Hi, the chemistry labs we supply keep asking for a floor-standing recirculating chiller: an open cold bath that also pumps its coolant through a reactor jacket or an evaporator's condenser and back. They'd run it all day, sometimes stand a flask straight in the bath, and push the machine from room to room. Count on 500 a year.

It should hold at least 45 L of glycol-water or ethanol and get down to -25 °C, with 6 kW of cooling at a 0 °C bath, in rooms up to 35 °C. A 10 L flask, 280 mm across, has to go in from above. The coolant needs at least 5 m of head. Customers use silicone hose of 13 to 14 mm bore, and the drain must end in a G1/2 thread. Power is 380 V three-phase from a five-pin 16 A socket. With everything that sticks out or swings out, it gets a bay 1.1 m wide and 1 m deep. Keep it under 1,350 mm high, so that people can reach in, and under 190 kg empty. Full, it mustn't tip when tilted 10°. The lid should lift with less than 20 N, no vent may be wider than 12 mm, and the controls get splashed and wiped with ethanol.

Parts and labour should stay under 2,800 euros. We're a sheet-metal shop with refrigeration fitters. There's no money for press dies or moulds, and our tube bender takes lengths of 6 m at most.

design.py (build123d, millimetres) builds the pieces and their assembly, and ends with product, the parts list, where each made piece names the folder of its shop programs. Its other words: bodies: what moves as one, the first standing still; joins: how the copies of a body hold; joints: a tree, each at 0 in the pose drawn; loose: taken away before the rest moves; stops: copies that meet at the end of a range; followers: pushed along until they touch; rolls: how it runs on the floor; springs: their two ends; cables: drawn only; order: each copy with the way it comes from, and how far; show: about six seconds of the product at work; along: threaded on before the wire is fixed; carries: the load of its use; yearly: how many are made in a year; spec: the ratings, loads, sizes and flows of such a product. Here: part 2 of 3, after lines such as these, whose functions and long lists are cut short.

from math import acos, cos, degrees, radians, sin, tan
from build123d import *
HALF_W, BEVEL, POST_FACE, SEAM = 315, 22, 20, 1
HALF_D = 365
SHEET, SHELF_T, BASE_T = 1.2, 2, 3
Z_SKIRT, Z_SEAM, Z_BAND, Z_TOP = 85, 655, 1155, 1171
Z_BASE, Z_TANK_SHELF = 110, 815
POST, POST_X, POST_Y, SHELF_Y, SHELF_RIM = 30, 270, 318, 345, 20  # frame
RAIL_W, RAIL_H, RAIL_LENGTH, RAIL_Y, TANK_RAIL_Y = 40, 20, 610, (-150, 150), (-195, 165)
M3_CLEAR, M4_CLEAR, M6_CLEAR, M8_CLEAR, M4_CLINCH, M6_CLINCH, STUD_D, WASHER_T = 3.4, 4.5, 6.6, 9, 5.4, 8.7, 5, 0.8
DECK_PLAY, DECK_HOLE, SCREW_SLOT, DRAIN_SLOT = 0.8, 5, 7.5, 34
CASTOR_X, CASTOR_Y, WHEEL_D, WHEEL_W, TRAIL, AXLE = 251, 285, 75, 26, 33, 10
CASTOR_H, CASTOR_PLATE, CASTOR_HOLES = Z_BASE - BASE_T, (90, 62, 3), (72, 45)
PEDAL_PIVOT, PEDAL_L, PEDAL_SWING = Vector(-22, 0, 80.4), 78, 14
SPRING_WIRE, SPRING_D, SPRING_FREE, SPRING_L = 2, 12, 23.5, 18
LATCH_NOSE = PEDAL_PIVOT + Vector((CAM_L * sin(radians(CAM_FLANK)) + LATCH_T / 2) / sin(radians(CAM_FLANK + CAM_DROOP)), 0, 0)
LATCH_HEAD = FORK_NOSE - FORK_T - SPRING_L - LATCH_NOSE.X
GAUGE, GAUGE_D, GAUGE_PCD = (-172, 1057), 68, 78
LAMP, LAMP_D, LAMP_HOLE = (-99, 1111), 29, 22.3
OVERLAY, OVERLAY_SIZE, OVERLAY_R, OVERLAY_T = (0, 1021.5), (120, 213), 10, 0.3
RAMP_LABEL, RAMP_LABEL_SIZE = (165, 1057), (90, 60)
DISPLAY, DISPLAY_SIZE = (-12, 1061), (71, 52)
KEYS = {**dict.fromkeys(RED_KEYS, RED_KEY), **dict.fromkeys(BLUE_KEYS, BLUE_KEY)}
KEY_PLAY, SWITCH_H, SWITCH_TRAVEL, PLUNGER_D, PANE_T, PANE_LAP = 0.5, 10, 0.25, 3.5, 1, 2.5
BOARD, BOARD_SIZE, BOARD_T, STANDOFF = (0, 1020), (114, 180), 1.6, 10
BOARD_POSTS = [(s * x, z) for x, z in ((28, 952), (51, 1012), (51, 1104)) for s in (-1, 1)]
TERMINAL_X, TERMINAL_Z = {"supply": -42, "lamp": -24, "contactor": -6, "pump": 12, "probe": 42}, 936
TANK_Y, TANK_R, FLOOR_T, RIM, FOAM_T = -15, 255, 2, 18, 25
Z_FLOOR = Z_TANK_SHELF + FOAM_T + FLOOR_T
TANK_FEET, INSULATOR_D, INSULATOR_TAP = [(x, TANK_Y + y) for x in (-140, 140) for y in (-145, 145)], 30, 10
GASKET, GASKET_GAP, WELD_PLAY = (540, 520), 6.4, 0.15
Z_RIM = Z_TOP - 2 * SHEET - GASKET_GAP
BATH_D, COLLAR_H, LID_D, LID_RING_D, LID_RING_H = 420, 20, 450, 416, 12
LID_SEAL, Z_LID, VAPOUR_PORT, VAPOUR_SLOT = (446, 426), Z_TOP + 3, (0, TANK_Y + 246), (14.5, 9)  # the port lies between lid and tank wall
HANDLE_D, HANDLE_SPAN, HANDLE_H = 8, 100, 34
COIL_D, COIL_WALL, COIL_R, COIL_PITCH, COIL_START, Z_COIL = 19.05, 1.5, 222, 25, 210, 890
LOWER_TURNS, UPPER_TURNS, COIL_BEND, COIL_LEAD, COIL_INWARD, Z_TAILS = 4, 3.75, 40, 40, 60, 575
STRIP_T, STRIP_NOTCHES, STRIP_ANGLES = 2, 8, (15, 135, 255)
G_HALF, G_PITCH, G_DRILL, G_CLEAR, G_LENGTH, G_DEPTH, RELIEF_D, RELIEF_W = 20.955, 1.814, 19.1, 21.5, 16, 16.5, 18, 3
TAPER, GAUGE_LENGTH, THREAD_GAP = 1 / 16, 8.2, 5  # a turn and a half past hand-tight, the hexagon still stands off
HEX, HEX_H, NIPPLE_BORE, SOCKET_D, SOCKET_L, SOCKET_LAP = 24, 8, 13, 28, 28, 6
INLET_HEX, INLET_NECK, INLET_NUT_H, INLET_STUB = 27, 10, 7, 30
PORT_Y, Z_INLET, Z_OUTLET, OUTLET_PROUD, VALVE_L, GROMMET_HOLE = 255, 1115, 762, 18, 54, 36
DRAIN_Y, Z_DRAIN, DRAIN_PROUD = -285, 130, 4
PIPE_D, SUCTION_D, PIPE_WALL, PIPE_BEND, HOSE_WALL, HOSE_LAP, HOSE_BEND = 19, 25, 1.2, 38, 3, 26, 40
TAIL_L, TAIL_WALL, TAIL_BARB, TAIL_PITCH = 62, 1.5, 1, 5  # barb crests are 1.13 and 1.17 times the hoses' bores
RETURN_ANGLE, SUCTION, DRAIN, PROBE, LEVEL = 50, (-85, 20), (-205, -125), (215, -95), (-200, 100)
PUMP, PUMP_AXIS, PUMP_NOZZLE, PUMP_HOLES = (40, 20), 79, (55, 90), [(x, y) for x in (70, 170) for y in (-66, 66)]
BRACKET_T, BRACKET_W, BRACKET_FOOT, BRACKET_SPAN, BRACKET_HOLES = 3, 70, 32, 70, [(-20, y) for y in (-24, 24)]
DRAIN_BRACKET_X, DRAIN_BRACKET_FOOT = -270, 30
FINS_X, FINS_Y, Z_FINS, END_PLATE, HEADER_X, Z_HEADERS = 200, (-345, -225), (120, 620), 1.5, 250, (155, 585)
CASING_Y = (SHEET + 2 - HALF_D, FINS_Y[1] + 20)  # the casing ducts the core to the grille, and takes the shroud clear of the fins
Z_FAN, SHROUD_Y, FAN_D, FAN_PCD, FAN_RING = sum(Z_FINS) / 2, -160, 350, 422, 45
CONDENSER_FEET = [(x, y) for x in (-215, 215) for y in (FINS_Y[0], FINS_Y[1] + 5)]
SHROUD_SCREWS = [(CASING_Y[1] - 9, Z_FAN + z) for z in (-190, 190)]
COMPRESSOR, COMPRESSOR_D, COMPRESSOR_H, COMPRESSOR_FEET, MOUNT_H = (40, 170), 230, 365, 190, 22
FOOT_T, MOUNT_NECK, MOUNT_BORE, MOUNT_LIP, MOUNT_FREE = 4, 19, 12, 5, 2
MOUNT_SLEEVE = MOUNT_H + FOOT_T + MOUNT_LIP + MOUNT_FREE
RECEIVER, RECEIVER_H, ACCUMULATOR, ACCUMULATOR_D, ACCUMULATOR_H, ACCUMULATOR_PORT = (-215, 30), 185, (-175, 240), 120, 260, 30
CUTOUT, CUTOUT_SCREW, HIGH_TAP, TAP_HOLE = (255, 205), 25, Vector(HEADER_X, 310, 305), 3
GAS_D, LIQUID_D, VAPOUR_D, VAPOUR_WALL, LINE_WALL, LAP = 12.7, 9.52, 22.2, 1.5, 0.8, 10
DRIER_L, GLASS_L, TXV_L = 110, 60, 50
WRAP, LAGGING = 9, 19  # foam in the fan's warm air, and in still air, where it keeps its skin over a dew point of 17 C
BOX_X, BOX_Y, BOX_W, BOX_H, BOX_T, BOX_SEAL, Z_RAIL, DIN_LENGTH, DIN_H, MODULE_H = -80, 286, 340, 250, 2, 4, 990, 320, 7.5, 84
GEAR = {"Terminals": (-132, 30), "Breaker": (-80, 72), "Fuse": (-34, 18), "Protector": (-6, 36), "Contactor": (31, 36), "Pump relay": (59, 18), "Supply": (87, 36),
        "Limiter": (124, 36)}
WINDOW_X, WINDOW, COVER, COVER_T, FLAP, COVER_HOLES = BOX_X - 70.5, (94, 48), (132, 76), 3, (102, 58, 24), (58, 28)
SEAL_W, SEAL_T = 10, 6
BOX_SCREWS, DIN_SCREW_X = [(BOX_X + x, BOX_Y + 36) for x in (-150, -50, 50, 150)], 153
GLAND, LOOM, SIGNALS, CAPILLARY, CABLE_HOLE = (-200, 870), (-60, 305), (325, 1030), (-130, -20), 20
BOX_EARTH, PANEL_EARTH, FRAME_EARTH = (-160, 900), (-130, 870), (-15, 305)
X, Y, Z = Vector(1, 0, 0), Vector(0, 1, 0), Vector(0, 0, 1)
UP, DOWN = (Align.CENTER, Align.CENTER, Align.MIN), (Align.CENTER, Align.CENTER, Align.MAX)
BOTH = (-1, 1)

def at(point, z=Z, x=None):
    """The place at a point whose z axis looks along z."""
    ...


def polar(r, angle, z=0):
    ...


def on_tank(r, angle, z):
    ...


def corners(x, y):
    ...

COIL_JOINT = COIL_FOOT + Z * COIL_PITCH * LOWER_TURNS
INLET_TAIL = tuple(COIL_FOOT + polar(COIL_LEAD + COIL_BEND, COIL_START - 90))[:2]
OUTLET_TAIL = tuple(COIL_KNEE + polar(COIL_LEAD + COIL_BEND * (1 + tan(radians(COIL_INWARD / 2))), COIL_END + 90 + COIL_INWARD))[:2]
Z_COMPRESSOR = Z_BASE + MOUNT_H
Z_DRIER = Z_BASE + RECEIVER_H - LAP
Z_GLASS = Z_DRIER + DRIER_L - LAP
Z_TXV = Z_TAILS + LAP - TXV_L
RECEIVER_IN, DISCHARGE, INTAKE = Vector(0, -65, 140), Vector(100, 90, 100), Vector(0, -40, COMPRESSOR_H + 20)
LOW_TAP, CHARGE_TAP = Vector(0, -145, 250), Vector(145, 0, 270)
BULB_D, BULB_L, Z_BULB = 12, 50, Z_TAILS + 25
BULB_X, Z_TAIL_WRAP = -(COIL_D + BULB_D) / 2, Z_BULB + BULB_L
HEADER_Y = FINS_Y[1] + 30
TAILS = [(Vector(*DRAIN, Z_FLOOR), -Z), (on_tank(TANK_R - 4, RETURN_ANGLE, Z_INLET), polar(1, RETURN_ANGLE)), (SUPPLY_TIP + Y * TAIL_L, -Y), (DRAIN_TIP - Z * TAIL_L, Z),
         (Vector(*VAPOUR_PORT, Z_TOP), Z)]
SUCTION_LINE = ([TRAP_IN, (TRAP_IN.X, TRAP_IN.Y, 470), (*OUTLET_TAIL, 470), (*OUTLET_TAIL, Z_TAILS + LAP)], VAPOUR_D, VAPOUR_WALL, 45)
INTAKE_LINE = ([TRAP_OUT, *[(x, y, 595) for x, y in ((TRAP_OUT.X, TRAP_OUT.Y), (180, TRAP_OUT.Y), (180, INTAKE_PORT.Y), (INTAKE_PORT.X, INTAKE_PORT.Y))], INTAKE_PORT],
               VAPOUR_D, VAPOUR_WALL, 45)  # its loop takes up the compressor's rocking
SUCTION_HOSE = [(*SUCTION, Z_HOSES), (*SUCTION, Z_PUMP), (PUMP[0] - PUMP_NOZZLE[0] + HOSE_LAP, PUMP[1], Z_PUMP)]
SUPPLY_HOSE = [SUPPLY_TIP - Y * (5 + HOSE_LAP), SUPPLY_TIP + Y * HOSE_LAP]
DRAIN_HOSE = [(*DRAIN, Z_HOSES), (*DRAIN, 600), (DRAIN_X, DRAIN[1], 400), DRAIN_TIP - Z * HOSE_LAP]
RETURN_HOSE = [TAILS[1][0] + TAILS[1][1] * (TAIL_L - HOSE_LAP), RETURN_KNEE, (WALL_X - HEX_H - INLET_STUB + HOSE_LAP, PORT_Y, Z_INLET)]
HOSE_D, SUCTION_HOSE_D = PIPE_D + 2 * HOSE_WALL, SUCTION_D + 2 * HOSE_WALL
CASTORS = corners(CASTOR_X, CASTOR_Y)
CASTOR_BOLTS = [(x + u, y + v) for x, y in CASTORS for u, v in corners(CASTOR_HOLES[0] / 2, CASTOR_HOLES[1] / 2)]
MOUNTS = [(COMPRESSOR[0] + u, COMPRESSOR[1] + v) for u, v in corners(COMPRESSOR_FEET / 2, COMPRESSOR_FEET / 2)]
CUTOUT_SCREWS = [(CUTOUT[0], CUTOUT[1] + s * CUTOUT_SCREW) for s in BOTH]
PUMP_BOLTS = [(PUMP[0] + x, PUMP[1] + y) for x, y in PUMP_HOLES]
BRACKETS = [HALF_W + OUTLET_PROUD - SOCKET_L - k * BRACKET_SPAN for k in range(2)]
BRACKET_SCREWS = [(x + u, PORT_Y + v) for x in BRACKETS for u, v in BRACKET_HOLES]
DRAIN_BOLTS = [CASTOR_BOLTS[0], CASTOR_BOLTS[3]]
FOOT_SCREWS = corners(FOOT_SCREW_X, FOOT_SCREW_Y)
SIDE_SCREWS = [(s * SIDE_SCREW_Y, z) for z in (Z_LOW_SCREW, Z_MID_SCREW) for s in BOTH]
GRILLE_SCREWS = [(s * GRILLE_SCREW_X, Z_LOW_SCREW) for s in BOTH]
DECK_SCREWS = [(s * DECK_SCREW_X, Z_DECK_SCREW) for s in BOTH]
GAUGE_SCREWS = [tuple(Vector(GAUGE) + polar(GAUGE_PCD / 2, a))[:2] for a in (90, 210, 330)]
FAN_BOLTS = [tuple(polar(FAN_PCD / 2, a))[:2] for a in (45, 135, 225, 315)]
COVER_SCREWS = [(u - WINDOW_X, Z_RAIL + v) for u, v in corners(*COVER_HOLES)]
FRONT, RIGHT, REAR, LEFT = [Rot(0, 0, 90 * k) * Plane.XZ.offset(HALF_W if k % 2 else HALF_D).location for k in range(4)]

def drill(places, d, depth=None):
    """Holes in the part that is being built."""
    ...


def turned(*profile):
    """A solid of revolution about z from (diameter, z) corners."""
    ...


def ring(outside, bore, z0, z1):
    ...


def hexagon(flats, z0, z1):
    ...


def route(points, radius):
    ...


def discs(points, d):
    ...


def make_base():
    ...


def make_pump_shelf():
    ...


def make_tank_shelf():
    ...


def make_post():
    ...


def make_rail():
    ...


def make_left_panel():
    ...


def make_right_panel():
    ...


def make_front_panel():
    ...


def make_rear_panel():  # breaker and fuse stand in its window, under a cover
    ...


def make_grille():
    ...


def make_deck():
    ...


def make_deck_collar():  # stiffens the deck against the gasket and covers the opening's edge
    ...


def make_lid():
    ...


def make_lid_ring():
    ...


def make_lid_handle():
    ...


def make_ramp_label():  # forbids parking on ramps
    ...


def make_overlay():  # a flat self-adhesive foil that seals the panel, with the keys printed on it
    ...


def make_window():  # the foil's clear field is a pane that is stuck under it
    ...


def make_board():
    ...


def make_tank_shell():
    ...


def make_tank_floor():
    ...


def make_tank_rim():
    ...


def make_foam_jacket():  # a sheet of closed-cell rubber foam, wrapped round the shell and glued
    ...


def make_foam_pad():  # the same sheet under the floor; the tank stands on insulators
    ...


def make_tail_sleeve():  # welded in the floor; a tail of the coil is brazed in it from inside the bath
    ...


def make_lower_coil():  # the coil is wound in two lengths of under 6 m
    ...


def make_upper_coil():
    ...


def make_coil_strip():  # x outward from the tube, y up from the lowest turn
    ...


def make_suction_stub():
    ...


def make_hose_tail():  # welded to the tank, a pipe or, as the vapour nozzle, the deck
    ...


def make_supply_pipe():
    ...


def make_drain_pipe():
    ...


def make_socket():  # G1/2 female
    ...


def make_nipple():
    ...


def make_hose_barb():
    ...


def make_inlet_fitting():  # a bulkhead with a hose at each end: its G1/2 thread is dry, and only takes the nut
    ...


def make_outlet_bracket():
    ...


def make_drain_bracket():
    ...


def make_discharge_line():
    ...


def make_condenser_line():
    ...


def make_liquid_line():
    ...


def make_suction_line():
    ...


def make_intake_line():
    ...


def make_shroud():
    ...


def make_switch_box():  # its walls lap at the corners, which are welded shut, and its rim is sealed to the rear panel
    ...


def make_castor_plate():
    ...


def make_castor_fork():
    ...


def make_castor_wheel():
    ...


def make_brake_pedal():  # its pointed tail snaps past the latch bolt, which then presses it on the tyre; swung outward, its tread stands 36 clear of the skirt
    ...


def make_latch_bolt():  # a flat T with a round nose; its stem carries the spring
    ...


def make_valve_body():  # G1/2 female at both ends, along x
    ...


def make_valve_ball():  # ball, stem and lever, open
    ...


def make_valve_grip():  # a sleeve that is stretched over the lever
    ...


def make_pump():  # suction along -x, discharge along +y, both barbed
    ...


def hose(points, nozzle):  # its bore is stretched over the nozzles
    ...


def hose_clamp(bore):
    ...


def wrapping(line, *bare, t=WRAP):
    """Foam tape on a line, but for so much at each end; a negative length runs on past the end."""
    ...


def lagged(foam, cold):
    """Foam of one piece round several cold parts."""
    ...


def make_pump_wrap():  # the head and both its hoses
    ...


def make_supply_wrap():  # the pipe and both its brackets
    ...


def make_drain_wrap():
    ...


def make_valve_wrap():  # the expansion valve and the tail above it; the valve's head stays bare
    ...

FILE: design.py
def make_accumulator_wrap():
    ports = [Pos(0, s * ACCUMULATOR_PORT) * ring(VAPOUR_D + 3, 0, ACCUMULATOR_H - 45, ACCUMULATOR_H) for s in BOTH]
    return lagged(shell(ACCUMULATOR_D + 2 * LAGGING, 0, ACCUMULATOR_H, 30), [shell(ACCUMULATOR_D, 8, ACCUMULATOR_H - 20, ACCUMULATOR_D / 6), ring(ACCUMULATOR_D / 2, 0, 0, 10), *ports])


def make_boss_wrap():  # a sensor's socket and head, under the tank shelf
    return turned((SOCKET_D, 0), (SOCKET_D + 2 * LAGGING, 0), (SOCKET_D + 2 * LAGGING, 15 + LAGGING), (12, 15 + LAGGING), (12, 15), (SOCKET_D, 15))


def grommet(hole, bore, t, lip=2):
    return turned((bore, -t - lip), (hole + 2, -t - lip), (hole + 4, -t), (hole, -t), (hole, 0), (hole + 8, 0), (hole + 6, lip), (bore, lip))


def make_gasket():
    return ring(*GASKET, 0, GASKET_GAP)


def make_lid_seal():  # a soft lip on the deck, drawn as the lid presses it
    return ring(*LID_SEAL, 0, Z_LID - Z_TOP)


def sensor(*tip):  # R1/2 male; both sensors stand under the coil, outside the bath's opening
    with BuildPart() as part:
        add([hexagon(HEX, 0, HEX_H), turned(*tip, (6, -G_LENGTH), (G_HALF, -G_LENGTH), (G_HALF, 0), (12, 0), (12, 25), (0, 25))])
    return part.part


def make_probe():
    return sensor((0, -72), (6, -72))


def make_level_switch():
    return sensor((0, -80), (6, -80), (6, -76), (17, -76), (17, -56), (6, -56))


def make_strainer():  # it sticks in the suction stub, and lifts out by hand
    bore = SUCTION_D - 2 * TAIL_WALL - 0.2
    with BuildPart() as part:
        add(turned((bore - 1.6, -20), (bore, -20), (bore, 0), (50, 0), (50, 30), (0, 30), (0, 29), (48, 29), (48, 1), (bore - 1.6, 1)))
        with Locations((0, 0, 15)):
            with PolarLocations(24.5, 30):
                Box(4, 2, 22, mode=Mode.SUBTRACT)
    return part.part


def make_insulator():
    return turned((6, 0), (INSULATOR_D, 0), (INSULATOR_D, FOAM_T), (6, FOAM_T), (6, FOAM_T - INSULATOR_TAP), (0, FOAM_T - INSULATOR_TAP), (0, INSULATOR_TAP), (6, INSULATOR_TAP))


def make_mount():  # its neck holds the compressor's foot; the nut is tightened on a sleeve, clear of the rubber
    top = MOUNT_H + FOOT_T
    return turned((MOUNT_BORE, 0), (36, 0), (36, MOUNT_H), (MOUNT_NECK, MOUNT_H), (MOUNT_NECK, top), (MOUNT_NECK + 4, top), (MOUNT_NECK + 2, top + MOUNT_LIP), (MOUNT_BORE, top + MOUNT_LIP))


def make_saddle():  # brazed over a hole in the discharge line, with a 1/4 SAE flare
    with BuildPart() as part:
        with Locations(at((0, 0, 0), Y)):
            add(ring(GAS_D + 3, 0, -LAP, LAP))
        split(bisect_by=Plane.XY)
        add([turned((0, 0), (8, 0), (8, 16), (11, 16), (11, 30), (0, 30)), hexagon(14, 22, 34)])
        drill([at((0, 0, 0), Y)], GAS_D + 0.1, LAP)
        drill([(0, 0)], TAP_HOLE, 20)
    return part.part


def sockets(*ports):
    """Brazing sockets (mouth, outward, tube) on the part that is being built."""
    for mouth, outward, d in ports:
        with Locations(at(mouth, outward)):
            add(ring(d + 3, 0, -45, 0))
            add([ring(d + 0.1, 0, -LAP, 0), ring(d - 3, 0, -46, 0)], mode=Mode.SUBTRACT)


def shell(d, low, high, crown):
    with BuildPart() as part:
        add(ring(d, 0, low, high))
        fillet(part.edges().filter_by(GeomType.CIRCLE), crown)
    return part.part


def make_compressor():
    with BuildPart() as part:
        with BuildSketch():
            RectangleRounded(COMPRESSOR_FEET + 36, COMPRESSOR_FEET + 36, 18)
        extrude(amount=FOOT_T)
        add([shell(COMPRESSOR_D, 2, COMPRESSOR_H, 55), ring(COMPRESSOR_D + 6, 0, 170, 185)])
        with Locations((COMPRESSOR_D / 2, 0, 110)):
            Box(70, 80, 100)
        with Locations(at(LOW_TAP, -Y), at(CHARGE_TAP, X)):  # 1/4 SAE ports on the suction side, for the gauge and for charging
            add(turned((0, -35), (8, -35), (8, -14), (14, -14), (14, 0), (0, 0)))
        sockets((DISCHARGE, Y, GAS_D), (INTAKE, Z, VAPOUR_D))
        drill(corners(COMPRESSOR_FEET / 2, COMPRESSOR_FEET / 2), MOUNT_NECK)
    return part.part


def vessel(d, height, *ports):
    with BuildPart() as part:
        add([shell(d, 8, height - 20, d / 6), ring(d / 2, 0, 0, 10)])
        sockets(*ports)
        drill([(0, 0, 0)], 8, 12)
    return part.part


def in_line(length, d, lower, upper, inset):
    """A brazed-in unit along z, with the bores of its two ends."""
    a, b = max(lower, LIQUID_D) + 2.5, max(upper, LIQUID_D) + 2.5
    return turned((lower, 0), (a, 0), (a, inset), (d, inset + 6), (d, length - inset - 6), (b, length - inset), (b, length), (upper, length),
                  (upper, length - LAP), (7, length - LAP), (7, LAP), (lower, LAP))


def make_drier():
    return turned((7, 0), (LIQUID_D, 0), (LIQUID_D, 15), (45, 25), (45, DRIER_L - 25), (LIQUID_D, DRIER_L - 15), (LIQUID_D, DRIER_L), (7, DRIER_L))


def make_sight_glass():
    with BuildPart() as part:
        add(in_line(GLASS_L, 20, LIQUID_D + 0.1, LIQUID_D + 0.1, 12))
        with Locations(at((0, 0, GLASS_L / 2), -X)):
            add(ring(22, 0, 5, 18))
    return part.part


def make_expansion_valve():
    with BuildPart() as part:
        add(in_line(TXV_L, 24, LIQUID_D + 0.1, COIL_D + 0.1, 12))
        with Locations(at((0, 0, TXV_L / 2), -X)):
            add(turned((0, 6), (14, 6), (14, 26), (44, 30), (44, 34), (10, 39), (0, 39)))
    return part.part


def bulb_band(t, length):
    """A band round the coil's tail and the sensing bulb."""
    with BuildPart() as part:
        with BuildSketch():
            for more, mode in ((t, Mode.ADD), (0, Mode.SUBTRACT)):
                big, small = COIL_D / 2 + more, BULB_D / 2 + more
                with BuildSketch(mode=mode):
                    Circle(big)
                    with Locations((BULB_X, 0)):
                        Circle(small)
                    touch = polar(1, degrees(acos((big - small) / BULB_X)))
                    side = [touch * big, touch * small + X * BULB_X]
                    Polygon([(p.X, p.Y) for p in side] + [(p.X, -p.Y) for p in reversed(side)], align=None)
        extrude(amount=length / 2, both=True)
    return part.part


TUBE_ROWS = [FINS_Y[0] + 22 + 24 * k for k in range(4)]
TUBE_LEVELS = [Z_HEADERS[0] + k * (Z_HEADERS[1] - Z_HEADERS[0]) / 17 for k in range(18)]


def make_condenser_fins():
    depth, height, middle = CASING_Y[1] - CASING_Y[0], Z_FINS[1] - Z_FINS[0], sum(CASING_Y) / 2
    with BuildPart() as part:
        with Locations(Pos(0, middle, Z_FAN)):
            Box(2 * (FINS_X + END_PLATE), depth, height)
            Box(2 * FINS_X, depth, height - 3, mode=Mode.SUBTRACT)
        for s in BOTH:
            with Locations(Pos(s * (FINS_X + 15), middle + 2, Z_BASE)):
                Box(30, depth - 4, 2, align=UP)
            with Locations(Pos(s * (FINS_X + 18), -CASTOR_Y, Z_BASE)):  # a gap for the castor's bolts
                Box(30, CASTOR_PLATE[1] + 4, 2, align=UP, mode=Mode.SUBTRACT)
            with Locations(Pos(s * (FINS_X + END_PLATE / 2), middle + 2, Z_BASE)):
                Box(END_PLATE, depth - 4, Z_FINS[0] - Z_BASE, align=UP)
        drill([(*foot, Z_BASE) for foot in CONDENSER_FEET], M6_CLEAR)
        drill([at((s * FINS_X, y, z), X) for s in BOTH for y, z in SHROUD_SCREWS], M4_CLINCH, 3)
        drill([at((s * FINS_X, y, z), X) for s in BOTH for y in TUBE_ROWS for z in TUBE_LEVELS], LIQUID_D)
        with BuildSketch(Plane((0, sum(FINS_Y) / 2, Z_FAN))):
            with GridLocations(10, FINS_Y[1] - FINS_Y[0] - 14, 39, 2):
                Rectangle(1, 14)
        extrude(amount=height / 2 - 1.5, both=True)
    return part.part


def make_condenser_tubes():
    reach, bend = FINS_X + 22, (TUBE_LEVELS[1] - TUBE_LEVELS[0]) / 2 - 0.5
    xs = [HEADER_X] + [reach * (-1) ** (k // 2 + 1) for k in range(34)] + [HEADER_X]
    with BuildPart() as row:
        with BuildSketch(at((HEADER_X, 0, TUBE_LEVELS[0]), X)):
            Circle(LIQUID_D / 2)
        sweep(path=route([(x, 0, TUBE_LEVELS[k // 2]) for k, x in enumerate(xs)], bend))
    with BuildPart() as part:
        with Locations(*[(0, y, 0) for y in TUBE_ROWS]):
            add(row.part)
        for z, d in zip(Z_HEADERS, (LIQUID_D, GAS_D)):
            with Locations(at((HEADER_X, HEADER_Y, z), Y)):
                add(turned((0, TUBE_ROWS[0] - HEADER_Y - 10), (19, TUBE_ROWS[0] - HEADER_Y - 10), (19, -25), (d + 2, -15), (d + 2, 0), (0, 0)))
                add([ring(d + 0.1, 0, -LAP, 0), ring(d - 3, 0, -30, 0)], mode=Mode.SUBTRACT)
    return part.part


def make_fan_guard():  # its wall ring lies on the shroud and closes round the blades, up to their middle
    r = FAN_D / 2 + 7
    with BuildPart() as part:
        add([ring(2 * r + 2, FAN_D, 0, 1), ring(FAN_D + 2, FAN_D, 0, FAN_RING)])
        add([ring(2 * r + 2, 2 * r - 2, z, z + 2) for z in range(8, 80, 10)] + [ring(d + 2, d - 2, 86, 88) for d in range(120, FAN_D + 15, 20)])
        add(turned((0, 40), (60, 40), (60, 78), (100, 78), (100, 96), (0, 96)))
        for angle in (45, 135, 225, 315):
            with BuildSketch(Plane.XZ.rotated((0, 0, angle))):
                Polygon((r, 0), (FAN_PCD / 2 + 10, 0), (FAN_PCD / 2 + 10, 3), (r + 4, 3), (r + 4, 91), (40, 91), (40, 87), (r, 87), align=None)
            extrude(amount=7, both=True)
        drill(FAN_BOLTS, M6_CLEAR)
    return part.part


def make_fan_rotor():
    with BuildPart() as blade:
        with BuildSketch(Plane.XY.rotated((-28, 0, 0))):
            Polygon((42, -24), (42, 24), (160, 62), (172, 0), (160, -62), align=None)
        extrude(amount=1.5)
    with BuildPart() as part:
        add(turned((0, 15), (90, 15), (100, 22), (100, 77.9), (60.1, 77.9), (60.1, 39.9), (0, 39.9)))
        with Locations(*[Pos(0, 0, FAN_RING) * Rot(0, 0, 72 * k) for k in range(5)]):
            add(blade.part)
    return part.part


def make_cutout():
    with BuildPart() as part:
        Box(40, 2 * CUTOUT_SCREW + 14, 2, align=UP)
        Box(30, 30, 22, align=UP)
        with Locations((-34, 0, 20)):
            Box(46, 84, 62, align=UP)
        with Locations((-34, -25, 0)):
            add(hexagon(14, 82, 104))
        drill([(0, s * CUTOUT_SCREW) for s in BOTH], M4_CLEAR)
    return part.part


def make_gauge():  # its flange lies behind the panel; 1/4 SAE flare at the back
    with BuildPart() as part:
        add(turned((0, -50), (11, -50), (11, -30), (62, -30), (62, -SHEET - 3), (GAUGE_PCD + 10, -SHEET - 3), (GAUGE_PCD + 10, -SHEET), (GAUGE_D, -SHEET),
                   (GAUGE_D, 5), (GAUGE_D - 5, 8), (GAUGE_D - 9, 8), (GAUGE_D - 9, 0), (0, 0)))
        drill([Vector(p) - Vector(GAUGE) for p in GAUGE_SCREWS], 3)
    return part.part


def make_gauge_dial():
    with BuildPart() as part:
        add(ring(GAUGE_D - 9, 1.5, 0, 1))
        with BuildSketch(Plane.XY.offset(1)):
            with PolarLocations(25, 28, -45, 280):
                Rectangle(5, 0.6)
        extrude(amount=-0.3, mode=Mode.SUBTRACT)
    return part.part


def make_gauge_pointer():
    with BuildPart() as part:
        add(turned((0, -1), (1.5, -1), (1.5, 0), (5, 0), (5, 2.5), (0, 2.5)))
        with BuildSketch(Plane.XY.offset(1.5)):
            Polygon((-13, -2), (0, -1), (22, -0.3), (22, 0.3), (0, 1), (-13, 2), align=None)
        extrude(amount=0.6)
    return part.part


def make_lamp():
    return turned((0, -42), (20, -42), (20, -14), (22, -14), (22, 0), (LAMP_D, 0), (LAMP_D, 6), (LAMP_D - 2, 7), (LAMP_D - 3, 13), (LAMP_D - 9, 15.5), (0, 16))


def make_display():
    with BuildPart() as part:
        Box(DISPLAY_SIZE[0] + 3, DISPLAY_SIZE[1] + 3, STANDOFF - SHEET - 0.3, align=UP)
    return part.part


def make_switch():
    with BuildPart() as part:
        Box(6, 6, 3.5, align=UP)
        add(ring(3.6, 0, 1, 3.5), mode=Mode.SUBTRACT)
    return part.part


def make_din_rail():  # the 35 mm top-hat rail of EN 60715, its face at z = 0
    half = [(13.5, -DIN_H), (13.5, -1), (17.5, -1), (17.5, 0), (12.5, 0), (12.5, 1 - DIN_H)]
    with BuildPart() as part:
        with BuildSketch(Plane.YZ):
            Polygon(half + [(-y, z) for y, z in reversed(half)], align=None)
        extrude(amount=DIN_LENGTH / 2, both=True)
        drill([(s * DIN_SCREW_X, 0, -DIN_H) for s in BOTH], M4_CLEAR)
    return part.part


def module(name, nose=58):
    """A unit that clips on the rail."""
    width = GEAR[name][1]
    with BuildPart() as part:
        with Locations((0, 0, -4)):
            Box(width, MODULE_H, 48, align=UP)
            Box(width, 45, nose + 4, align=UP)
        Box(width, 34, 4, align=DOWN, mode=Mode.SUBTRACT)
        Box(width, 35, 1, align=DOWN, mode=Mode.SUBTRACT)
    return part.part


Z_TOGGLE, TOGGLE_SWING = 70, 60


def make_breaker():
    with BuildPart() as part:
        add(module("Breaker", Z_TOGGLE + 2))
        with Locations(at((0, 0, Z_TOGGLE), X)):
            add(ring(22, 6, -25.1, 25.1), mode=Mode.SUBTRACT)
    return part.part


def make_toggle():
    with BuildPart() as part:
        add(ring(14, 6.1, -25, 25))
        with Locations((12, 0, 0)):
            Box(12, 5, 50)
    return part.part


def make_box_seal():  # a strip with glued ends on the rear panel; the box's rim sinks a third into it
    with BuildPart() as part:
        with BuildSketch():
            Rectangle(BOX_W - BOX_T + SEAL_W, BOX_H - BOX_T + SEAL_W)
            offset(amount=-SEAL_W, mode=Mode.SUBTRACT)
        extrude(amount=SEAL_T)
    return part.part


FLAP_PIVOT = Vector(0, FLAP[1] / 2 + 3.5, COVER_T + 3)


def make_cover_frame():  # its gaskets are moulded in
    with BuildPart() as part:
        with BuildSketch():
            RectangleRounded(*COVER, 5)
            Rectangle(*WINDOW, mode=Mode.SUBTRACT)
            add(discs(corners(*COVER_HOLES), M4_CLEAR), mode=Mode.SUBTRACT)
        extrude(amount=COVER_T)
        with Locations(*[(s * 34, FLAP_PIVOT.Y, COVER_T) for s in BOTH]):
            Box(7.8, 6, 6, align=UP)
        drill([at(FLAP_PIVOT, X)], 2.1, 40)
    return part.part


def make_cover_flap():
    with BuildPart() as part:
        with Locations((0, 0, COVER_T)):
            Box(*FLAP, align=UP)
            fillet(part.edges().group_by(Axis.Z)[-1], 3)
            Box(FLAP[0] - 4, FLAP[1] - 4, FLAP[2] - 2, align=UP, mode=Mode.SUBTRACT)
        with Locations((0, FLAP[1] / 2 + 1, FLAP_PIVOT.Z)):
            Box(60, 3, 3)
        with Locations((0, -FLAP[1] / 2 - 4, COVER_T + 14)):
            Box(30, 10, 2)
        with Locations(at(FLAP_PIVOT, X)):
            add([ring(5, 0, -30, 30), ring(2, 0, -38, 38)])
    return part.part


def make_gland():
    with BuildPart() as part:
        add([hexagon(30, 0, 6), turned((0, -10), (25, -10), (25, 10), (30, 10), (30, 22), (22, 30), (0, 30))])
        drill([(0, 0)], 14, 30)
    return part.part


def make_plug():
    return turned((0, 0), (30, 0), (30, 15), (62, 50), (62, 103), (56, 103), (56, 140), (0, 140))


def screw(d, length, head, high):
    with BuildPart() as part:
        add(turned((0, -length), (0.78 * d, -length), (d, 0.12 * d - length), (d, 0), (head, 0), (head, 0.45 * high), (0.6 * head, high), (0, high)))
        with Locations(*[Pos(0, 0, high) * Rot(0, 0, a) for a in (0, 90)]):
            Box(0.5 * head, 0.12 * head, high, mode=Mode.SUBTRACT)
    return part.part


def bolt(d, length, flats, high):
    with BuildPart() as part:
        add([hexagon(flats, 0, high), ring(d, 0, -length, 0)])
    return part.part


def nut(d, flats, high):
    with BuildPart() as part:
        add(hexagon(flats, 0, high))
        drill([(0, 0)], d, high)
    return part.part


def lock_nut(d, flats, high, overall):
    return nut(d, flats, high) + ring(flats - 1, d, high, overall)


def clinch_nut(d, hole, outside, high):
    return turned((d, -0.9), (hole, -0.9), (hole, 0), (outside, 0), (outside, high), (d, high))


# Places
TANK = Pos(0, TANK_Y, 0)
FAN = at((0, SHROUD_Y, Z_FAN), Y, -X)
BOX = at((BOX_X, BOX_Y, Z_TANK_SHELF + BOX_H / 2), -Y, X)
RAIL = at((BOX_X, BOX_Y + BOX_T + DIN_H, Z_RAIL), Y, X)
TOGGLE = Vector(BOX_X + GEAR["Breaker"][0], BOX_Y + BOX_T + DIN_H + Z_TOGGLE, Z_RAIL)
BREAKER_COVER = REAR * Pos(-WINDOW_X, Z_RAIL)
SENSORS = [at((*p, Z_FLOOR - FLOOR_T - SOCKET_L), -Z) for p in (PROBE, LEVEL)]
OUTLET_VALVE = Vector(HALF_W + OUTLET_PROUD + HEX_H + 2 * THREAD_GAP + VALVE_L / 2, PORT_Y, Z_OUTLET)
DRAIN_VALVE = Vector(-HALF_W - DRAIN_PROUD - HEX_H - 2 * THREAD_GAP - VALVE_L / 2, DRAIN_Y, Z_DRAIN)
VALVES = [at(OUTLET_VALVE), at(DRAIN_VALVE, -Y, -X)]
LEVERS = [VALVES[0], VALVES[1] * Rot(0, 0, -90)]
HUBS = [Vector(x - TRAIL, y, WHEEL_D / 2) for x, y in CASTORS]
PEDALS = [Vector(p) + PEDAL_PIVOT for p in CASTORS[:2]]
LATCHES = [Vector(p) + LATCH_NOSE for p in CASTORS[:2]]
PLUG = Vector(-90, HALF_D + 70, 31)
BULB = Pos(*OUTLET_TAIL, Z_BULB + BULB_L / 2)
PANELS = {"Front panel": FRONT, "Right panel": RIGHT, "Rear panel": REAR, "Left panel": LEFT}
EARTHS = [(at((BOX_EARTH[0], BOX_Y, BOX_EARTH[1]), Y), BOX_T), (at((PANEL_EARTH[0], HALF_D, PANEL_EARTH[1]), -Y), SHEET),
          (at((*FRAME_EARTH, Z_TANK_SHELF), -Z), SHELF_T)]

# Rows of M4 screws in clinch nuts, on toothed washers that lock them and bite through the coat for the earth:
# (what they hold, the sheet with the nuts, both thicknesses together, places)
FIXINGS = [
    ("Pressure switch", "Base", 2 + BASE_T, [Pos(*p, Z_BASE + 2) for p in CUTOUT_SCREWS]),
    *[("Shroud", "Condenser", SHEET + END_PLATE, [at((s * (FINS_X + END_PLATE + SHEET), *p), X * s) for p in SHROUD_SCREWS]) for s in BOTH],
    ("Outlet bracket", "Pump shelf", BRACKET_T + SHELF_T, [Pos(*p, Z_SEAM + BRACKET_T) for p in BRACKET_SCREWS]),
    ("Switch box", "Tank shelf", BOX_T + SHELF_T, [Pos(*p, Z_TANK_SHELF + BOX_T) for p in BOX_SCREWS]),
    ("DIN rail", "Switch box", 1 + BOX_T, [RAIL * Pos(s * DIN_SCREW_X, 0, 1 - DIN_H) for s in BOTH]),
    *[(name, name, SHELF_T + SHEET, [at((*p, Z_SEAM - SHELF_T), -Z) for p in row]) for name, row in (("Front panel", FOOT_SCREWS[:2]), ("Rear panel", FOOT_SCREWS[2:]))],
    *[("Sides", name, SHEET + t, [face * Pos(p) for p in row]) for face in (LEFT, RIGHT)
      for name, t, row in (("Base", BASE_T, SIDE_SCREWS[:2]), ("Pump shelf", SHELF_T, SIDE_SCREWS[2:]))],
    *[("Grille", "Base", SHEET + BASE_T, [face * Pos(p) for p in GRILLE_SCREWS]) for face in (FRONT, REAR)],
    ("Cover frame", "Rear panel", COVER_T + SHEET, [REAR * Pos(*p, COVER_T) for p in COVER_SCREWS]),
    *[("Deck", name, 2 * SHEET + DECK_PLAY, [face * Pos(*p, SHEET + DECK_PLAY) for p in DECK_SCREWS]) for name, face in PANELS.items()]]
SEATS = [(row, place) for row in FIXINGS for place in row[3]]

if __name__ == "__main__":
    post, rail, grille, strip, socket, nipple, barb = make_post(), make_rail(), make_grille(), make_coil_strip(), make_socket(), make_nipple(), make_hose_barb()
    plate, fork, wheel, pedal = make_castor_plate(), make_castor_fork(), make_castor_wheel(), make_brake_pedal()
    latch_bolt, latch_spring = make_latch_bolt(), ring(SPRING_D, SPRING_D - 2 * SPRING_WIRE, 0, SPRING_L)
    valve, ball, grip, switch, tail, sleeve = make_valve_body(), make_valve_ball(), make_valve_grip(), make_switch(), make_hose_tail(), make_tail_sleeve()
    m3x6, m4x8, m4x10 = screw(3, 6, 5.6, 2.4), screw(4, 8, 8, 3.1), screw(4, 10, 8, 3.1)
    m6x10, m6x12, m6x16, m8x12, m8x20, m8x50 = *[bolt(6, length, 10, 4) for length in (10, 12, 16)], *[bolt(8, length, 13, 5.3) for length in (12, 20, 50)]
    m5, m6, m8, m4_clinch, m6_clinch = nut(5, 8, 4.7), lock_nut(6, 10, 5.2, 7), lock_nut(8, 13, 6.8, 9.2), clinch_nut(4, M4_CLINCH, 7.9, 2), clinch_nut(6, M6_CLINCH, 11, 4)
    washer = {d: ring(outside, bore, 0, WASHER_T) for d, bore, outside in ((4, 4.3, 8), (5, 5.3, 10), (6, 6.4, 11), (8, 8.4, 15))}
    stud, outlet_bracket, bush = ring(STUD_D, 0, 0, 12), make_outlet_bracket(), grommet(CABLE_HOLE, 16, SHELF_T)
    mount, mount_sleeve, mount_washer = make_mount(), ring(MOUNT_BORE - 0.5, 8.5, 0, MOUNT_SLEEVE), ring(24, 8.4, 0, 2)

    plunger, standoff, tank_stud, insulator = ring(PLUNGER_D, 0, 1 + SWITCH_TRAVEL, SWITCH_H), ring(4.2, 3, 0, STANDOFF), ring(6, 0, -8, 0), make_insulator()
    small_clamp, large_clamp, boss_wrap = hose_clamp(PIPE_D), hose_clamp(SUCTION_D), make_boss_wrap()
    tail_wrap, under_base, under_shelf = ring(COIL_D + 2 * LAGGING, COIL_D, Z_TAIL_WRAP, Z_TANK_SHELF), Z_BASE - BASE_T, Z_TANK_SHELF - SHELF_T
    assembly = Compound(children=[
        Pos(0, 0, Z_BASE) * make_base(),  # Base-1
        *[at((-RAIL_LENGTH / 2, y, z - RAIL_H / 2), X) * rail for z, row in ((under_base, RAIL_Y), (under_shelf, TANK_RAIL_Y)) for y in row],  # Rail
        *[Pos(x, y, under_base - 10) * post for x, y in corners(POST_X + POST / 2, POST_Y + POST / 2)],  # Post
        Pos(0, 0, Z_SEAM) * make_pump_shelf(),  # Pump shelf-1
        Pos(0, 0, Z_TANK_SHELF) * make_tank_shelf(),  # Tank shelf-1
        *[Pos(p) * plate for p in CASTORS],  # Castor plate
        *[Pos(p) * fork for p in CASTORS],  # Castor fork
        *[at(p, Y) * wheel for p in HUBS],  # Castor wheel
        *[Pos(p) * pedal for p in PEDALS],  # Brake pedal
        *[Pos(p) * latch_bolt for p in LATCHES],  # Latch bolt
        *[at(p + X * LATCH_HEAD, X) * latch_spring for p in LATCHES],  # Latch spring
        *[Pos(*p, Z_BASE + SHELF_T * (p in DRAIN_BOLTS)) * m8x20 for p in CASTOR_BOLTS],  # Castor bolt
        *[at((*p, under_base - CASTOR_PLATE[2]), -Z) * m8 for p in CASTOR_BOLTS],  # Castor nut
        Pos() * make_condenser_fins(),  # Condenser-1
        Pos() * make_condenser_tubes(),  # Condenser tubes-1
        *[Pos(*p, Z_BASE + 2) * m6x16 for p in CONDENSER_FEET],  # Condenser bolt
        *[at((*p, under_base), -Z) * m6 for p in CONDENSER_FEET],  # Condenser nut
        FAN * make_shroud(),  # Shroud-1
        *[FAN * at((*p, -SHEET), -Z) * m6_clinch for p in FAN_BOLTS],  # Fan nut
        FAN * make_fan_guard(),  # Fan guard-1
        FAN * make_fan_rotor(),  # Fan rotor-1
        *[FAN * Pos(*p, 3) * washer[6] for p in FAN_BOLTS],  # Fan washer
        *[FAN * Pos(*p, 3 + WASHER_T) * m6x12 for p in FAN_BOLTS],  # Fan bolt
        *[Pos(*p, Z_BASE) * mount for p in MOUNTS],  # Rubber mount
        Pos(*COMPRESSOR, Z_COMPRESSOR) * make_compressor(),  # Compressor-1
        *[Pos(*p, Z_BASE) * mount_sleeve for p in MOUNTS],  # Mount sleeve
        *[Pos(*p, Z_BASE + MOUNT_SLEEVE) * mount_washer for p in MOUNTS],  # Mount washer
        *[at((*p, under_base), -Z) * m8x50 for p in MOUNTS],  # Compressor bolt
        *[Pos(*p, Z_BASE + MOUNT_SLEEVE + 2) * m8 for p in MOUNTS],  # Compressor nut
        Pos(*RECEIVER, Z_BASE) * vessel(90, RECEIVER_H, (RECEIVER_IN, -Y, LIQUID_D), (Z * RECEIVER_H, Z, LIQUID_D)),  # Receiver-1
        Pos(*ACCUMULATOR, Z_BASE) * vessel(ACCUMULATOR_D, ACCUMULATOR_H, *[((0, s * ACCUMULATOR_PORT, ACCUMULATOR_H), Z, VAPOUR_D) for s in BOTH]),  # Accumulator-1
        *[at((*p, under_base), -Z) * washer[8] for p in (RECEIVER, ACCUMULATOR)],  # Vessel washer
        *[at((*p, under_base - WASHER_T), -Z) * m8x12 for p in (RECEIVER, ACCUMULATOR)],  # Vessel bolt
        Pos(*RECEIVER, Z_DRIER) * make_drier(),  # Drier-1
        Pos(*RECEIVER, Z_GLASS) * make_sight_glass(),  # Sight glass-1
        Pos(*INLET_TAIL, Z_TXV) * make_expansion_valve(),  # Expansion valve-1
        Pos() * make_discharge_line(),  # Discharge line-1
        at(HIGH_TAP, -Y) * make_saddle(),  # Access saddle-1
        Pos() * make_condenser_line(),  # Condenser line-1
        Pos() * make_liquid_line(),  # Liquid line-1
        Pos() * make_suction_line(),  # Suction line-1
        Pos() * make_intake_line(),  # Intake line-1
        Pos() * wrapping(SUCTION_LINE, LAP, Z_TAILS + LAP - Z_BULB),  # Suction wrap-1
        Pos() * wrapping(INTAKE_LINE, LAP, LAP),  # Intake wrap-1
        Pos(*ACCUMULATOR, Z_BASE) * make_accumulator_wrap(),  # Accumulator wrap-1
        Pos(*INLET_TAIL, Z_TXV) * make_valve_wrap(),  # Valve wrap-1
        *[Pos(p) * tail_wrap for p in (INLET_TAIL, OUTLET_TAIL)],  # Tail wrap
        BULB * Pos(BULB_X, 0) * ring(BULB_D, 0, -BULB_L / 2, BULB_L / 2),  # Sensing bulb-1
        BULB * bulb_band(0.5, 10),  # Bulb strap-1
        BULB * bulb_band(WRAP, BULB_L),  # Bulb wrap-1
        Pos(*CUTOUT, Z_BASE) * make_cutout(),  # Pressure switch-1
        TANK * Pos(0, 0, Z_FLOOR) * make_tank_floor(),  # Tank floor-1
        TANK * Pos(0, 0, Z_FLOOR) * make_tank_shell(),  # Tank shell-1
        TANK * Pos(0, 0, Z_RIM) * make_tank_rim(),  # Tank rim-1
        TANK * Pos(0, 0, Z_RIM + SHEET) * make_gasket(),  # Gasket-1
        TANK * Pos(0, 0, Z_TANK_SHELF) * make_foam_jacket(),  # Foam jacket-1
        TANK * Pos(0, 0, Z_TANK_SHELF) * make_foam_pad(),  # Foam pad-1
        *[Pos(*p, Z_FLOOR - FLOOR_T) * tank_stud for p in TANK_FEET],  # Tank stud
        *[Pos(*p, Z_TANK_SHELF) * insulator for p in TANK_FEET],  # Insulator
        *[at((*p, under_shelf), -Z) * washer[6] for p in TANK_FEET],  # Tank washer
        *[at((*p, under_shelf - WASHER_T), -Z) * m6x10 for p in TANK_FEET],  # Tank bolt
        *[Pos(*p, Z_FLOOR) * sleeve for p in (INLET_TAIL, OUTLET_TAIL)],  # Tail sleeve
        Pos() * make_lower_coil(),  # Lower coil-1
        Pos() * make_upper_coil(),  # Upper coil-1
        at(COIL_JOINT, polar(radians(360) * COIL_R, COIL_START + 90, COIL_PITCH), polar(1, COIL_START)) * Pos(-0.1, 0) * ring(COIL_D + 2.5, COIL_D + 0.25, -LAP, LAP),  # Coil coupling-1
        *[at(on_tank(COIL_R, COIL_START + a, Z_COIL + COIL_PITCH * a / 360), polar(1, COIL_START + a - 90), polar(1, COIL_START + a)) * strip for a in STRIP_ANGLES],  # Coil strip
        at((*SUCTION, Z_FLOOR), -Z) * make_suction_stub(),  # Suction stub-1
        Pos(*SUCTION, Z_FLOOR) * make_strainer(),  # Strainer-1
        *[at(*place) * tail for place in TAILS],  # Hose tail
        Pos() * make_supply_pipe(),  # Supply pipe-1
        Pos() * make_drain_pipe(),  # Drain pipe-1
        Pos() * make_pump_wrap(),  # Pump wrap-1
        Pos() * make_supply_wrap(),  # Supply wrap-1
        Pos() * make_drain_wrap(),  # Drain wrap-1
        Pos() * wrapping((RETURN_HOSE, HOSE_D, 0, HOSE_BEND), SHEET + FOAM_T + 4 + HOSE_LAP - TAIL_L, HOSE_LAP - INLET_STUB - HEX_H, t=LAGGING),  # Return wrap-1
        *[at((*p, Z_TANK_SHELF), -Z) * boss_wrap for p in (PROBE, LEVEL)],  # Boss wrap
        RIGHT * Pos(PORT_Y, Z_OUTLET, OUTLET_PROUD) * socket,  # Socket-1
        LEFT * Pos(-DRAIN_Y, Z_DRAIN, DRAIN_PROUD) * socket,  # Socket-2
        *[place * socket for place in SENSORS],  # Socket
        SENSORS[0] * Pos(0, 0, THREAD_GAP) * make_probe(),  # Pt100 probe-1
        SENSORS[1] * Pos(0, 0, THREAD_GAP) * make_level_switch(),  # Level switch-1
        *[at((x, PORT_Y, Z_OUTLET), X) * outlet_bracket for x in BRACKETS],  # Outlet bracket
        at((DRAIN_BRACKET_X, DRAIN_Y, Z_DRAIN), X) * make_drain_bracket(),  # Drain bracket-1
        Pos(*PUMP, Z_SEAM) * make_pump(),  # Pump-1
        *[Pos(*p, Z_SEAM + 3) * m6x16 for p in PUMP_BOLTS],  # Pump bolt
        *[at((*p, Z_SEAM - SHELF_T), -Z) * m6 for p in PUMP_BOLTS],  # Pump nut
        Pos() * hose(SUCTION_HOSE, SUCTION_D),  # Suction hose-1
        Pos() * hose(SUPPLY_HOSE, PIPE_D),  # Supply hose-1
        Pos() * hose(DRAIN_HOSE, PIPE_D),  # Drain hose-1
        Pos() * hose(RETURN_HOSE, PIPE_D),  # Return hose-1
        *[at(Vector(p) + way * 10, way) * large_clamp for p, way in ((SUCTION_HOSE[0], -Z), (SUCTION_HOSE[-1], -X))],  # Suction clamp
        *[at(Vector(p) + way * 10, way, -X) * small_clamp for p, way in ((SUPPLY_HOSE[0], Y), (SUPPLY_HOSE[1], -Y), (DRAIN_HOSE[0], -Z), (DRAIN_HOSE[-1], Z))],  # Hose clamp
        *[at(Vector(p) + way * 10, way, Z) * small_clamp for p, way in ((RETURN_HOSE[0], TAILS[1][1]), (RETURN_HOSE[-1], -X))],  # Hose clamp
        BOX * make_switch_box(),  # Switch box-1
        at((BOX_X, HALF_D - SHEET, Z_TANK_SHELF + BOX_H / 2), -Y) * make_box_seal(),  # Box seal-1
        Pos(*LOOM, Z_TANK_SHELF + BOX_T) * bush,  # Grommet-1
        at((BOX_X - BOX_W / 2, *SIGNALS), -X) * bush,  # Grommet-2
        *[Pos(*p, Z_SEAM) * bush for p in (LOOM, CAPILLARY)],  # Grommet
        *[place * stud for place, t in EARTHS],  # Earth stud
        *[place * Pos(0, 0, t) * washer[5] for place, t in EARTHS],  # Toothed washer
        *[place * Pos(0, 0, t + WASHER_T) * m5 for place, t in EARTHS],  # Earth nut
        RAIL * make_din_rail(),  # DIN rail-1
        RAIL * Pos(GEAR["Terminals"][0], 0) * module("Terminals", 44),  # Terminals-1
        RAIL * Pos(GEAR["Breaker"][0], 0) * make_breaker(),  # Breaker-1
        at(TOGGLE, X, Y) * Rot(0, 0, -TOGGLE_SWING / 2) * make_toggle(),  # Breaker toggle-1
        RAIL * Pos(GEAR["Fuse"][0], 0) * module("Fuse", Z_TOGGLE + 2),  # Fuse holder-1
        RAIL * Pos(GEAR["Protector"][0], 0) * module("Protector"),  # Protection relay-1
        RAIL * Pos(GEAR["Contactor"][0], 0) * module("Contactor"),  # Contactor-1
        RAIL * Pos(GEAR["Pump relay"][0], 0) * module("Pump relay"),  # Pump relay-1
        RAIL * Pos(GEAR["Supply"][0], 0) * module("Supply"),  # Power supply-1
        RAIL * Pos(GEAR["Limiter"][0], 0) * module("Limiter"),  # Limiter-1
        FRONT * make_front_panel(),  # Front panel-1
        FRONT * Pos(OVERLAY) * make_overlay(),  # Overlay-1
        FRONT * Pos(RAMP_LABEL) * make_ramp_label(),  # Ramp label-1
        FRONT * Pos(DISPLAY) * make_window(),  # Window-1
        *[FRONT * at(p, -Z) * standoff for p in BOARD_POSTS],  # Standoff
        FRONT * Pos(*BOARD, -STANDOFF - BOARD_T) * make_board(),  # Board-1
        FRONT * Pos(*DISPLAY, -STANDOFF) * make_display(),  # Display-1
        *[FRONT * Pos(*p, -STANDOFF) * switch for p in KEYS],  # Tact switch
        *[FRONT * Pos(*p, -STANDOFF) * plunger for p in KEYS],  # Switch plunger
        *[FRONT * at((*p, -STANDOFF - BOARD_T), -Z) * m3x6 for p in BOARD_POSTS],  # Board screw
        FRONT * Pos(GAUGE) * make_gauge(),  # Gauge-1
        FRONT * Pos(GAUGE) * make_gauge_dial(),  # Gauge dial-1
        FRONT * Pos(*GAUGE, 1) * Rot(0, 0, 128) * make_gauge_pointer(),  # Gauge pointer-1
        FRONT * Pos(GAUGE) * ring(GAUGE_D - 9, 0, 5, 7),  # Gauge glass-1
        *[FRONT * Pos(p) * m3x6 for p in GAUGE_SCREWS],  # Gauge screw
        FRONT * Pos(LAMP) * make_lamp(),  # Lamp-1
        FRONT * at((*LAMP, -SHEET), -Z) * nut(22, 27, 6),  # Lamp nut-1
        REAR * make_rear_panel(),  # Rear panel-1
        BREAKER_COVER * make_cover_frame(),  # Cover frame-1
        BREAKER_COVER * make_cover_flap(),  # Cover flap-1
        at((GLAND[0], HALF_D, GLAND[1]), Y) * make_gland(),  # Cable gland-1
        at((GLAND[0], HALF_D - SHEET, GLAND[1]), -Y) * nut(25, 30, 5),  # Gland nut-1
        at(PLUG, X) * make_plug(),  # Mains plug-1
        LEFT * make_left_panel(),  # Left panel-1
        RIGHT * make_right_panel(),  # Right panel-1
        RIGHT * Pos(PORT_Y, Z_OUTLET) * grommet(GROMMET_HOLE, SOCKET_D, SHEET, 3),  # Outlet grommet-1
        RIGHT * Pos(PORT_Y, Z_OUTLET, OUTLET_PROUD + THREAD_GAP) * nipple,  # Nipple-1
        LEFT * Pos(-DRAIN_Y, Z_DRAIN, DRAIN_PROUD + THREAD_GAP) * nipple,  # Nipple-2
        *[place * valve for place in VALVES],  # Valve body
        *[place * ball for place in LEVERS],  # Valve ball
        *[place * grip for place in LEVERS],  # Valve grip
        RIGHT * Pos(PORT_Y, Z_INLET, -SHEET - HEX_H) * make_inlet_fitting(),  # Inlet fitting-1
        RIGHT * Pos(PORT_Y, Z_INLET) * nut(G_HALF, INLET_HEX, INLET_NUT_H),  # Inlet nut-1
        at(OUTLET_VALVE + X * (VALVE_L / 2 + THREAD_GAP), X) * barb,  # Hose barb-1
        *[face * grille for face in (FRONT, REAR)],  # Grille
        Pos(0, 0, Z_TOP) * make_deck(),  # Deck-1
        TANK * Pos(0, 0, Z_TOP - SHEET - COLLAR_H) * make_deck_collar(),  # Deck collar-1
        *[place * at((0, 0, -row[2]), -Z) * m4_clinch for row, place in SEATS],  # Clinch nut
        *[place * washer[4] for row, place in SEATS],  # Lock washer
        *[place * Pos(0, 0, WASHER_T) * m4x8 for row, place in SEATS],  # Pan screw
        TANK * Pos(0, 0, Z_TOP) * make_lid_seal(),  # Lid seal-1
        TANK * Pos(0, 0, Z_LID) * make_lid(),  # Lid-1
        TANK * Pos(0, 0, Z_LID - LID_RING_H) * make_lid_ring(),  # Lid ring-1
        TANK * Pos(0, 0, Z_LID + SHEET) * make_lid_handle(),  # Lid handle-1
        *[TANK * at((s * HANDLE_SPAN / 2, 0, Z_LID), -Z) * m4x10 for s in BOTH],  # Handle screw
    ])


def made(material, finish, *names, **more):
    return {name: {"folder": name.lower().replace(" ", "_"), "material": material, "finish": finish, **more} for name in names}


def unit(what, finish, material, grams, **more):
    return {"bought": what, "finish": finish, "material": material, "grams": grams, **more}


def thread(male, d, pitch, start, end):
    return {"male": male, "d": d, "pitch": pitch, "from": start, "to": end}


def copies(name, count, first=1):
    return [f"{name}-{k}" for k in range(first, count + 1)]


def one(*names):
    return [name if name[-1].isdigit() or name[0] == "@" else name + "-1" for name in names]


def joined(kind, first, *others):
    return [[*one(first, other), kind] for other in others]


def put(way, travel, *names):
    return {"put": one(*names), "from": way, "travel": travel}


def led(path, *names):
    return {"put": one(*names), "path": path}


def laid(how, *names):
    return {"put": one(*names), "in_place": how}


def group(name, *steps):
    return {"group": name, "steps": list(steps)}


def row_step(name, row, lift, *further):
    return led([Plane(row[3][0]).z_dir * lift, *further], *[f"{name}-{k}" for k, seat in enumerate(SEATS, 1) if seat[0] is row])


def clinched(*sheet):
    """The first steps of a group: a sheet, and the nuts that are pressed into it."""
    return [{"put": one(*sheet)}, *[row_step("Clinch nut", row, -5) for row in FIXINGS if row[1] == sheet[0]]]


def screwed(what, lift=12, *further):
    return [row_step(name, row, lift, *further) for row in FIXINGS if row[0] == what for name in ("Lock washer", "Pan screw")]


def earthed(k):
    way = Plane(EARTHS[k - 1][0]).z_dir
    return [put(-way, 20, f"Earth stud-{k}"), put(way, 20, f"Toothed washer-{k}"), put(way, 20, f"Earth nut-{k}")]


def hinge(name, on, point, axis, **more):
    return {"name": name, "type": "hinge", "on": on, "moves": name, "at": point, "axis": axis, **more}


def castor_nuts(*numbers):
    return [led([-Z * 20, Y * (15 if k % 4 in (0, 3) else -15), -Z * 100], f"Castor nut-{k}") for k in numbers]


def cable(d, finish, *points):
    return {"d": d, "finish": finish, "through": [["frame", p.position if isinstance(p, Location) else p, way.normalized()] for p, way in points]}


def pole(name, side, aside=0):
    """A screw terminal on the upper (1) or lower (-1) face of a unit on the rail."""
    return (RAIL * Pos(GEAR[name][0] + aside, -side * MODULE_H / 2, 25)).position


def link(d, side, first, second, aside=0):
    a, b = pole(first, side, aside), pole(second, side, -4 if aside else 0)
    return cable(d, "black plastic", (a, Z * side), ((a + b) / 2 + Z * side * 18 - Y * aside / 2, X), (b, -Z * side))


def earth_lead(k, *points):
    place = EARTHS[k - 1][0]
    return cable(2.5, "#8fb81e plastic", (pole("Terminals", -1, 12) - Y * 5 * (k - 1), -Z), *points, (place * Pos(0, 0, 12), -Plane(place).z_dir))


def down_loom(x, y, *shelves):
    return [((LOOM[0] + x, LOOM[1] + y, z), -Z) for z in shelves]


def terminal(name):
    return FRONT * Pos(TERMINAL_X[name], TERMINAL_Z, -STANDOFF - BOARD_T)


def to_board(name, to, y, z):
    start = pole(name, 1) + Y * 12
    return cable(3.5, "grey plastic", (start, Z), (start + Vector(-18, 8 + y, 18 + z), -X), ((BOX_X - BOX_W / 2 + 40, SIGNALS[0] + 15, SIGNALS[1] + 18 + z), -X),
                 ((BOX_X - BOX_W / 2, SIGNALS[0] + y, SIGNALS[1] + z), -X), ((-302, 230, 1000 + 2 * y), -Y), ((-302, -100, 950 + 2 * y), -Y),
                 ((-170, -325, 890 + 2 * y), X), (terminal(to), Z))


def act(name, joint, end, grip, point, by, curve):
    return {"act": name, "joint": joint, "from": 0, "to": end, "grip": grip, "at": point, "hold": "Base-1", "by": by, "curve": curve, "source": "worked"}


MOTOR_BOX = Vector(*COMPRESSOR, Z_COMPRESSOR) + Vector(COMPRESSOR_D / 2 + 20, 0, 160)
SENSOR_ENDS = [place * Pos(0, 0, THREAD_GAP + 25) for place in SENSORS]
CREAM = "#e9e4d2 plastic"
WHITE, GREY, STAINLESS, BLACK = "#dedede paint", "#46484d paint", "stainless steel 304", "black paint"
CASTOR = ("swivel castor 75 mm, 100 kg, the front pair with tread brake; its latch has a compression spring, "
          f"wire {SPRING_WIRE}, OD {SPRING_D}, free length {SPRING_FREE}, 5 active coils, ground ends, 32.6 N/mm")
VALVE, FAN_UNIT, DIAL = "ball valve G1/2, lever handle", "axial fan 350 mm 380 V 260 W, 3400 m3/h, with wall ring, guard and thermal protector", "pressure gauge 63 mm, -1 to 18 bar, flanged"
CONDENSER, TACT, BREAKER = "finned-tube condenser, 4 rows, 400 x 500, in a steel casing", "tact switch 6 x 6 x 10, 1.6 N", "leakage circuit breaker 4-pole C16 30 mA"
MOUNT, HINGED_COVER = "compressor mount 36 x 22, necked, with steel sleeve", "hinged window cover for 5 modules, IP65, with gaskets"
MALE = thread(True, G_HALF, G_PITCH, [0, 0, -RELIEF_W], [0, 0, -G_LENGTH])
R_HALF = thread(True, G_HALF, G_PITCH, [0, 0, 0], [0, 0, -G_LENGTH])
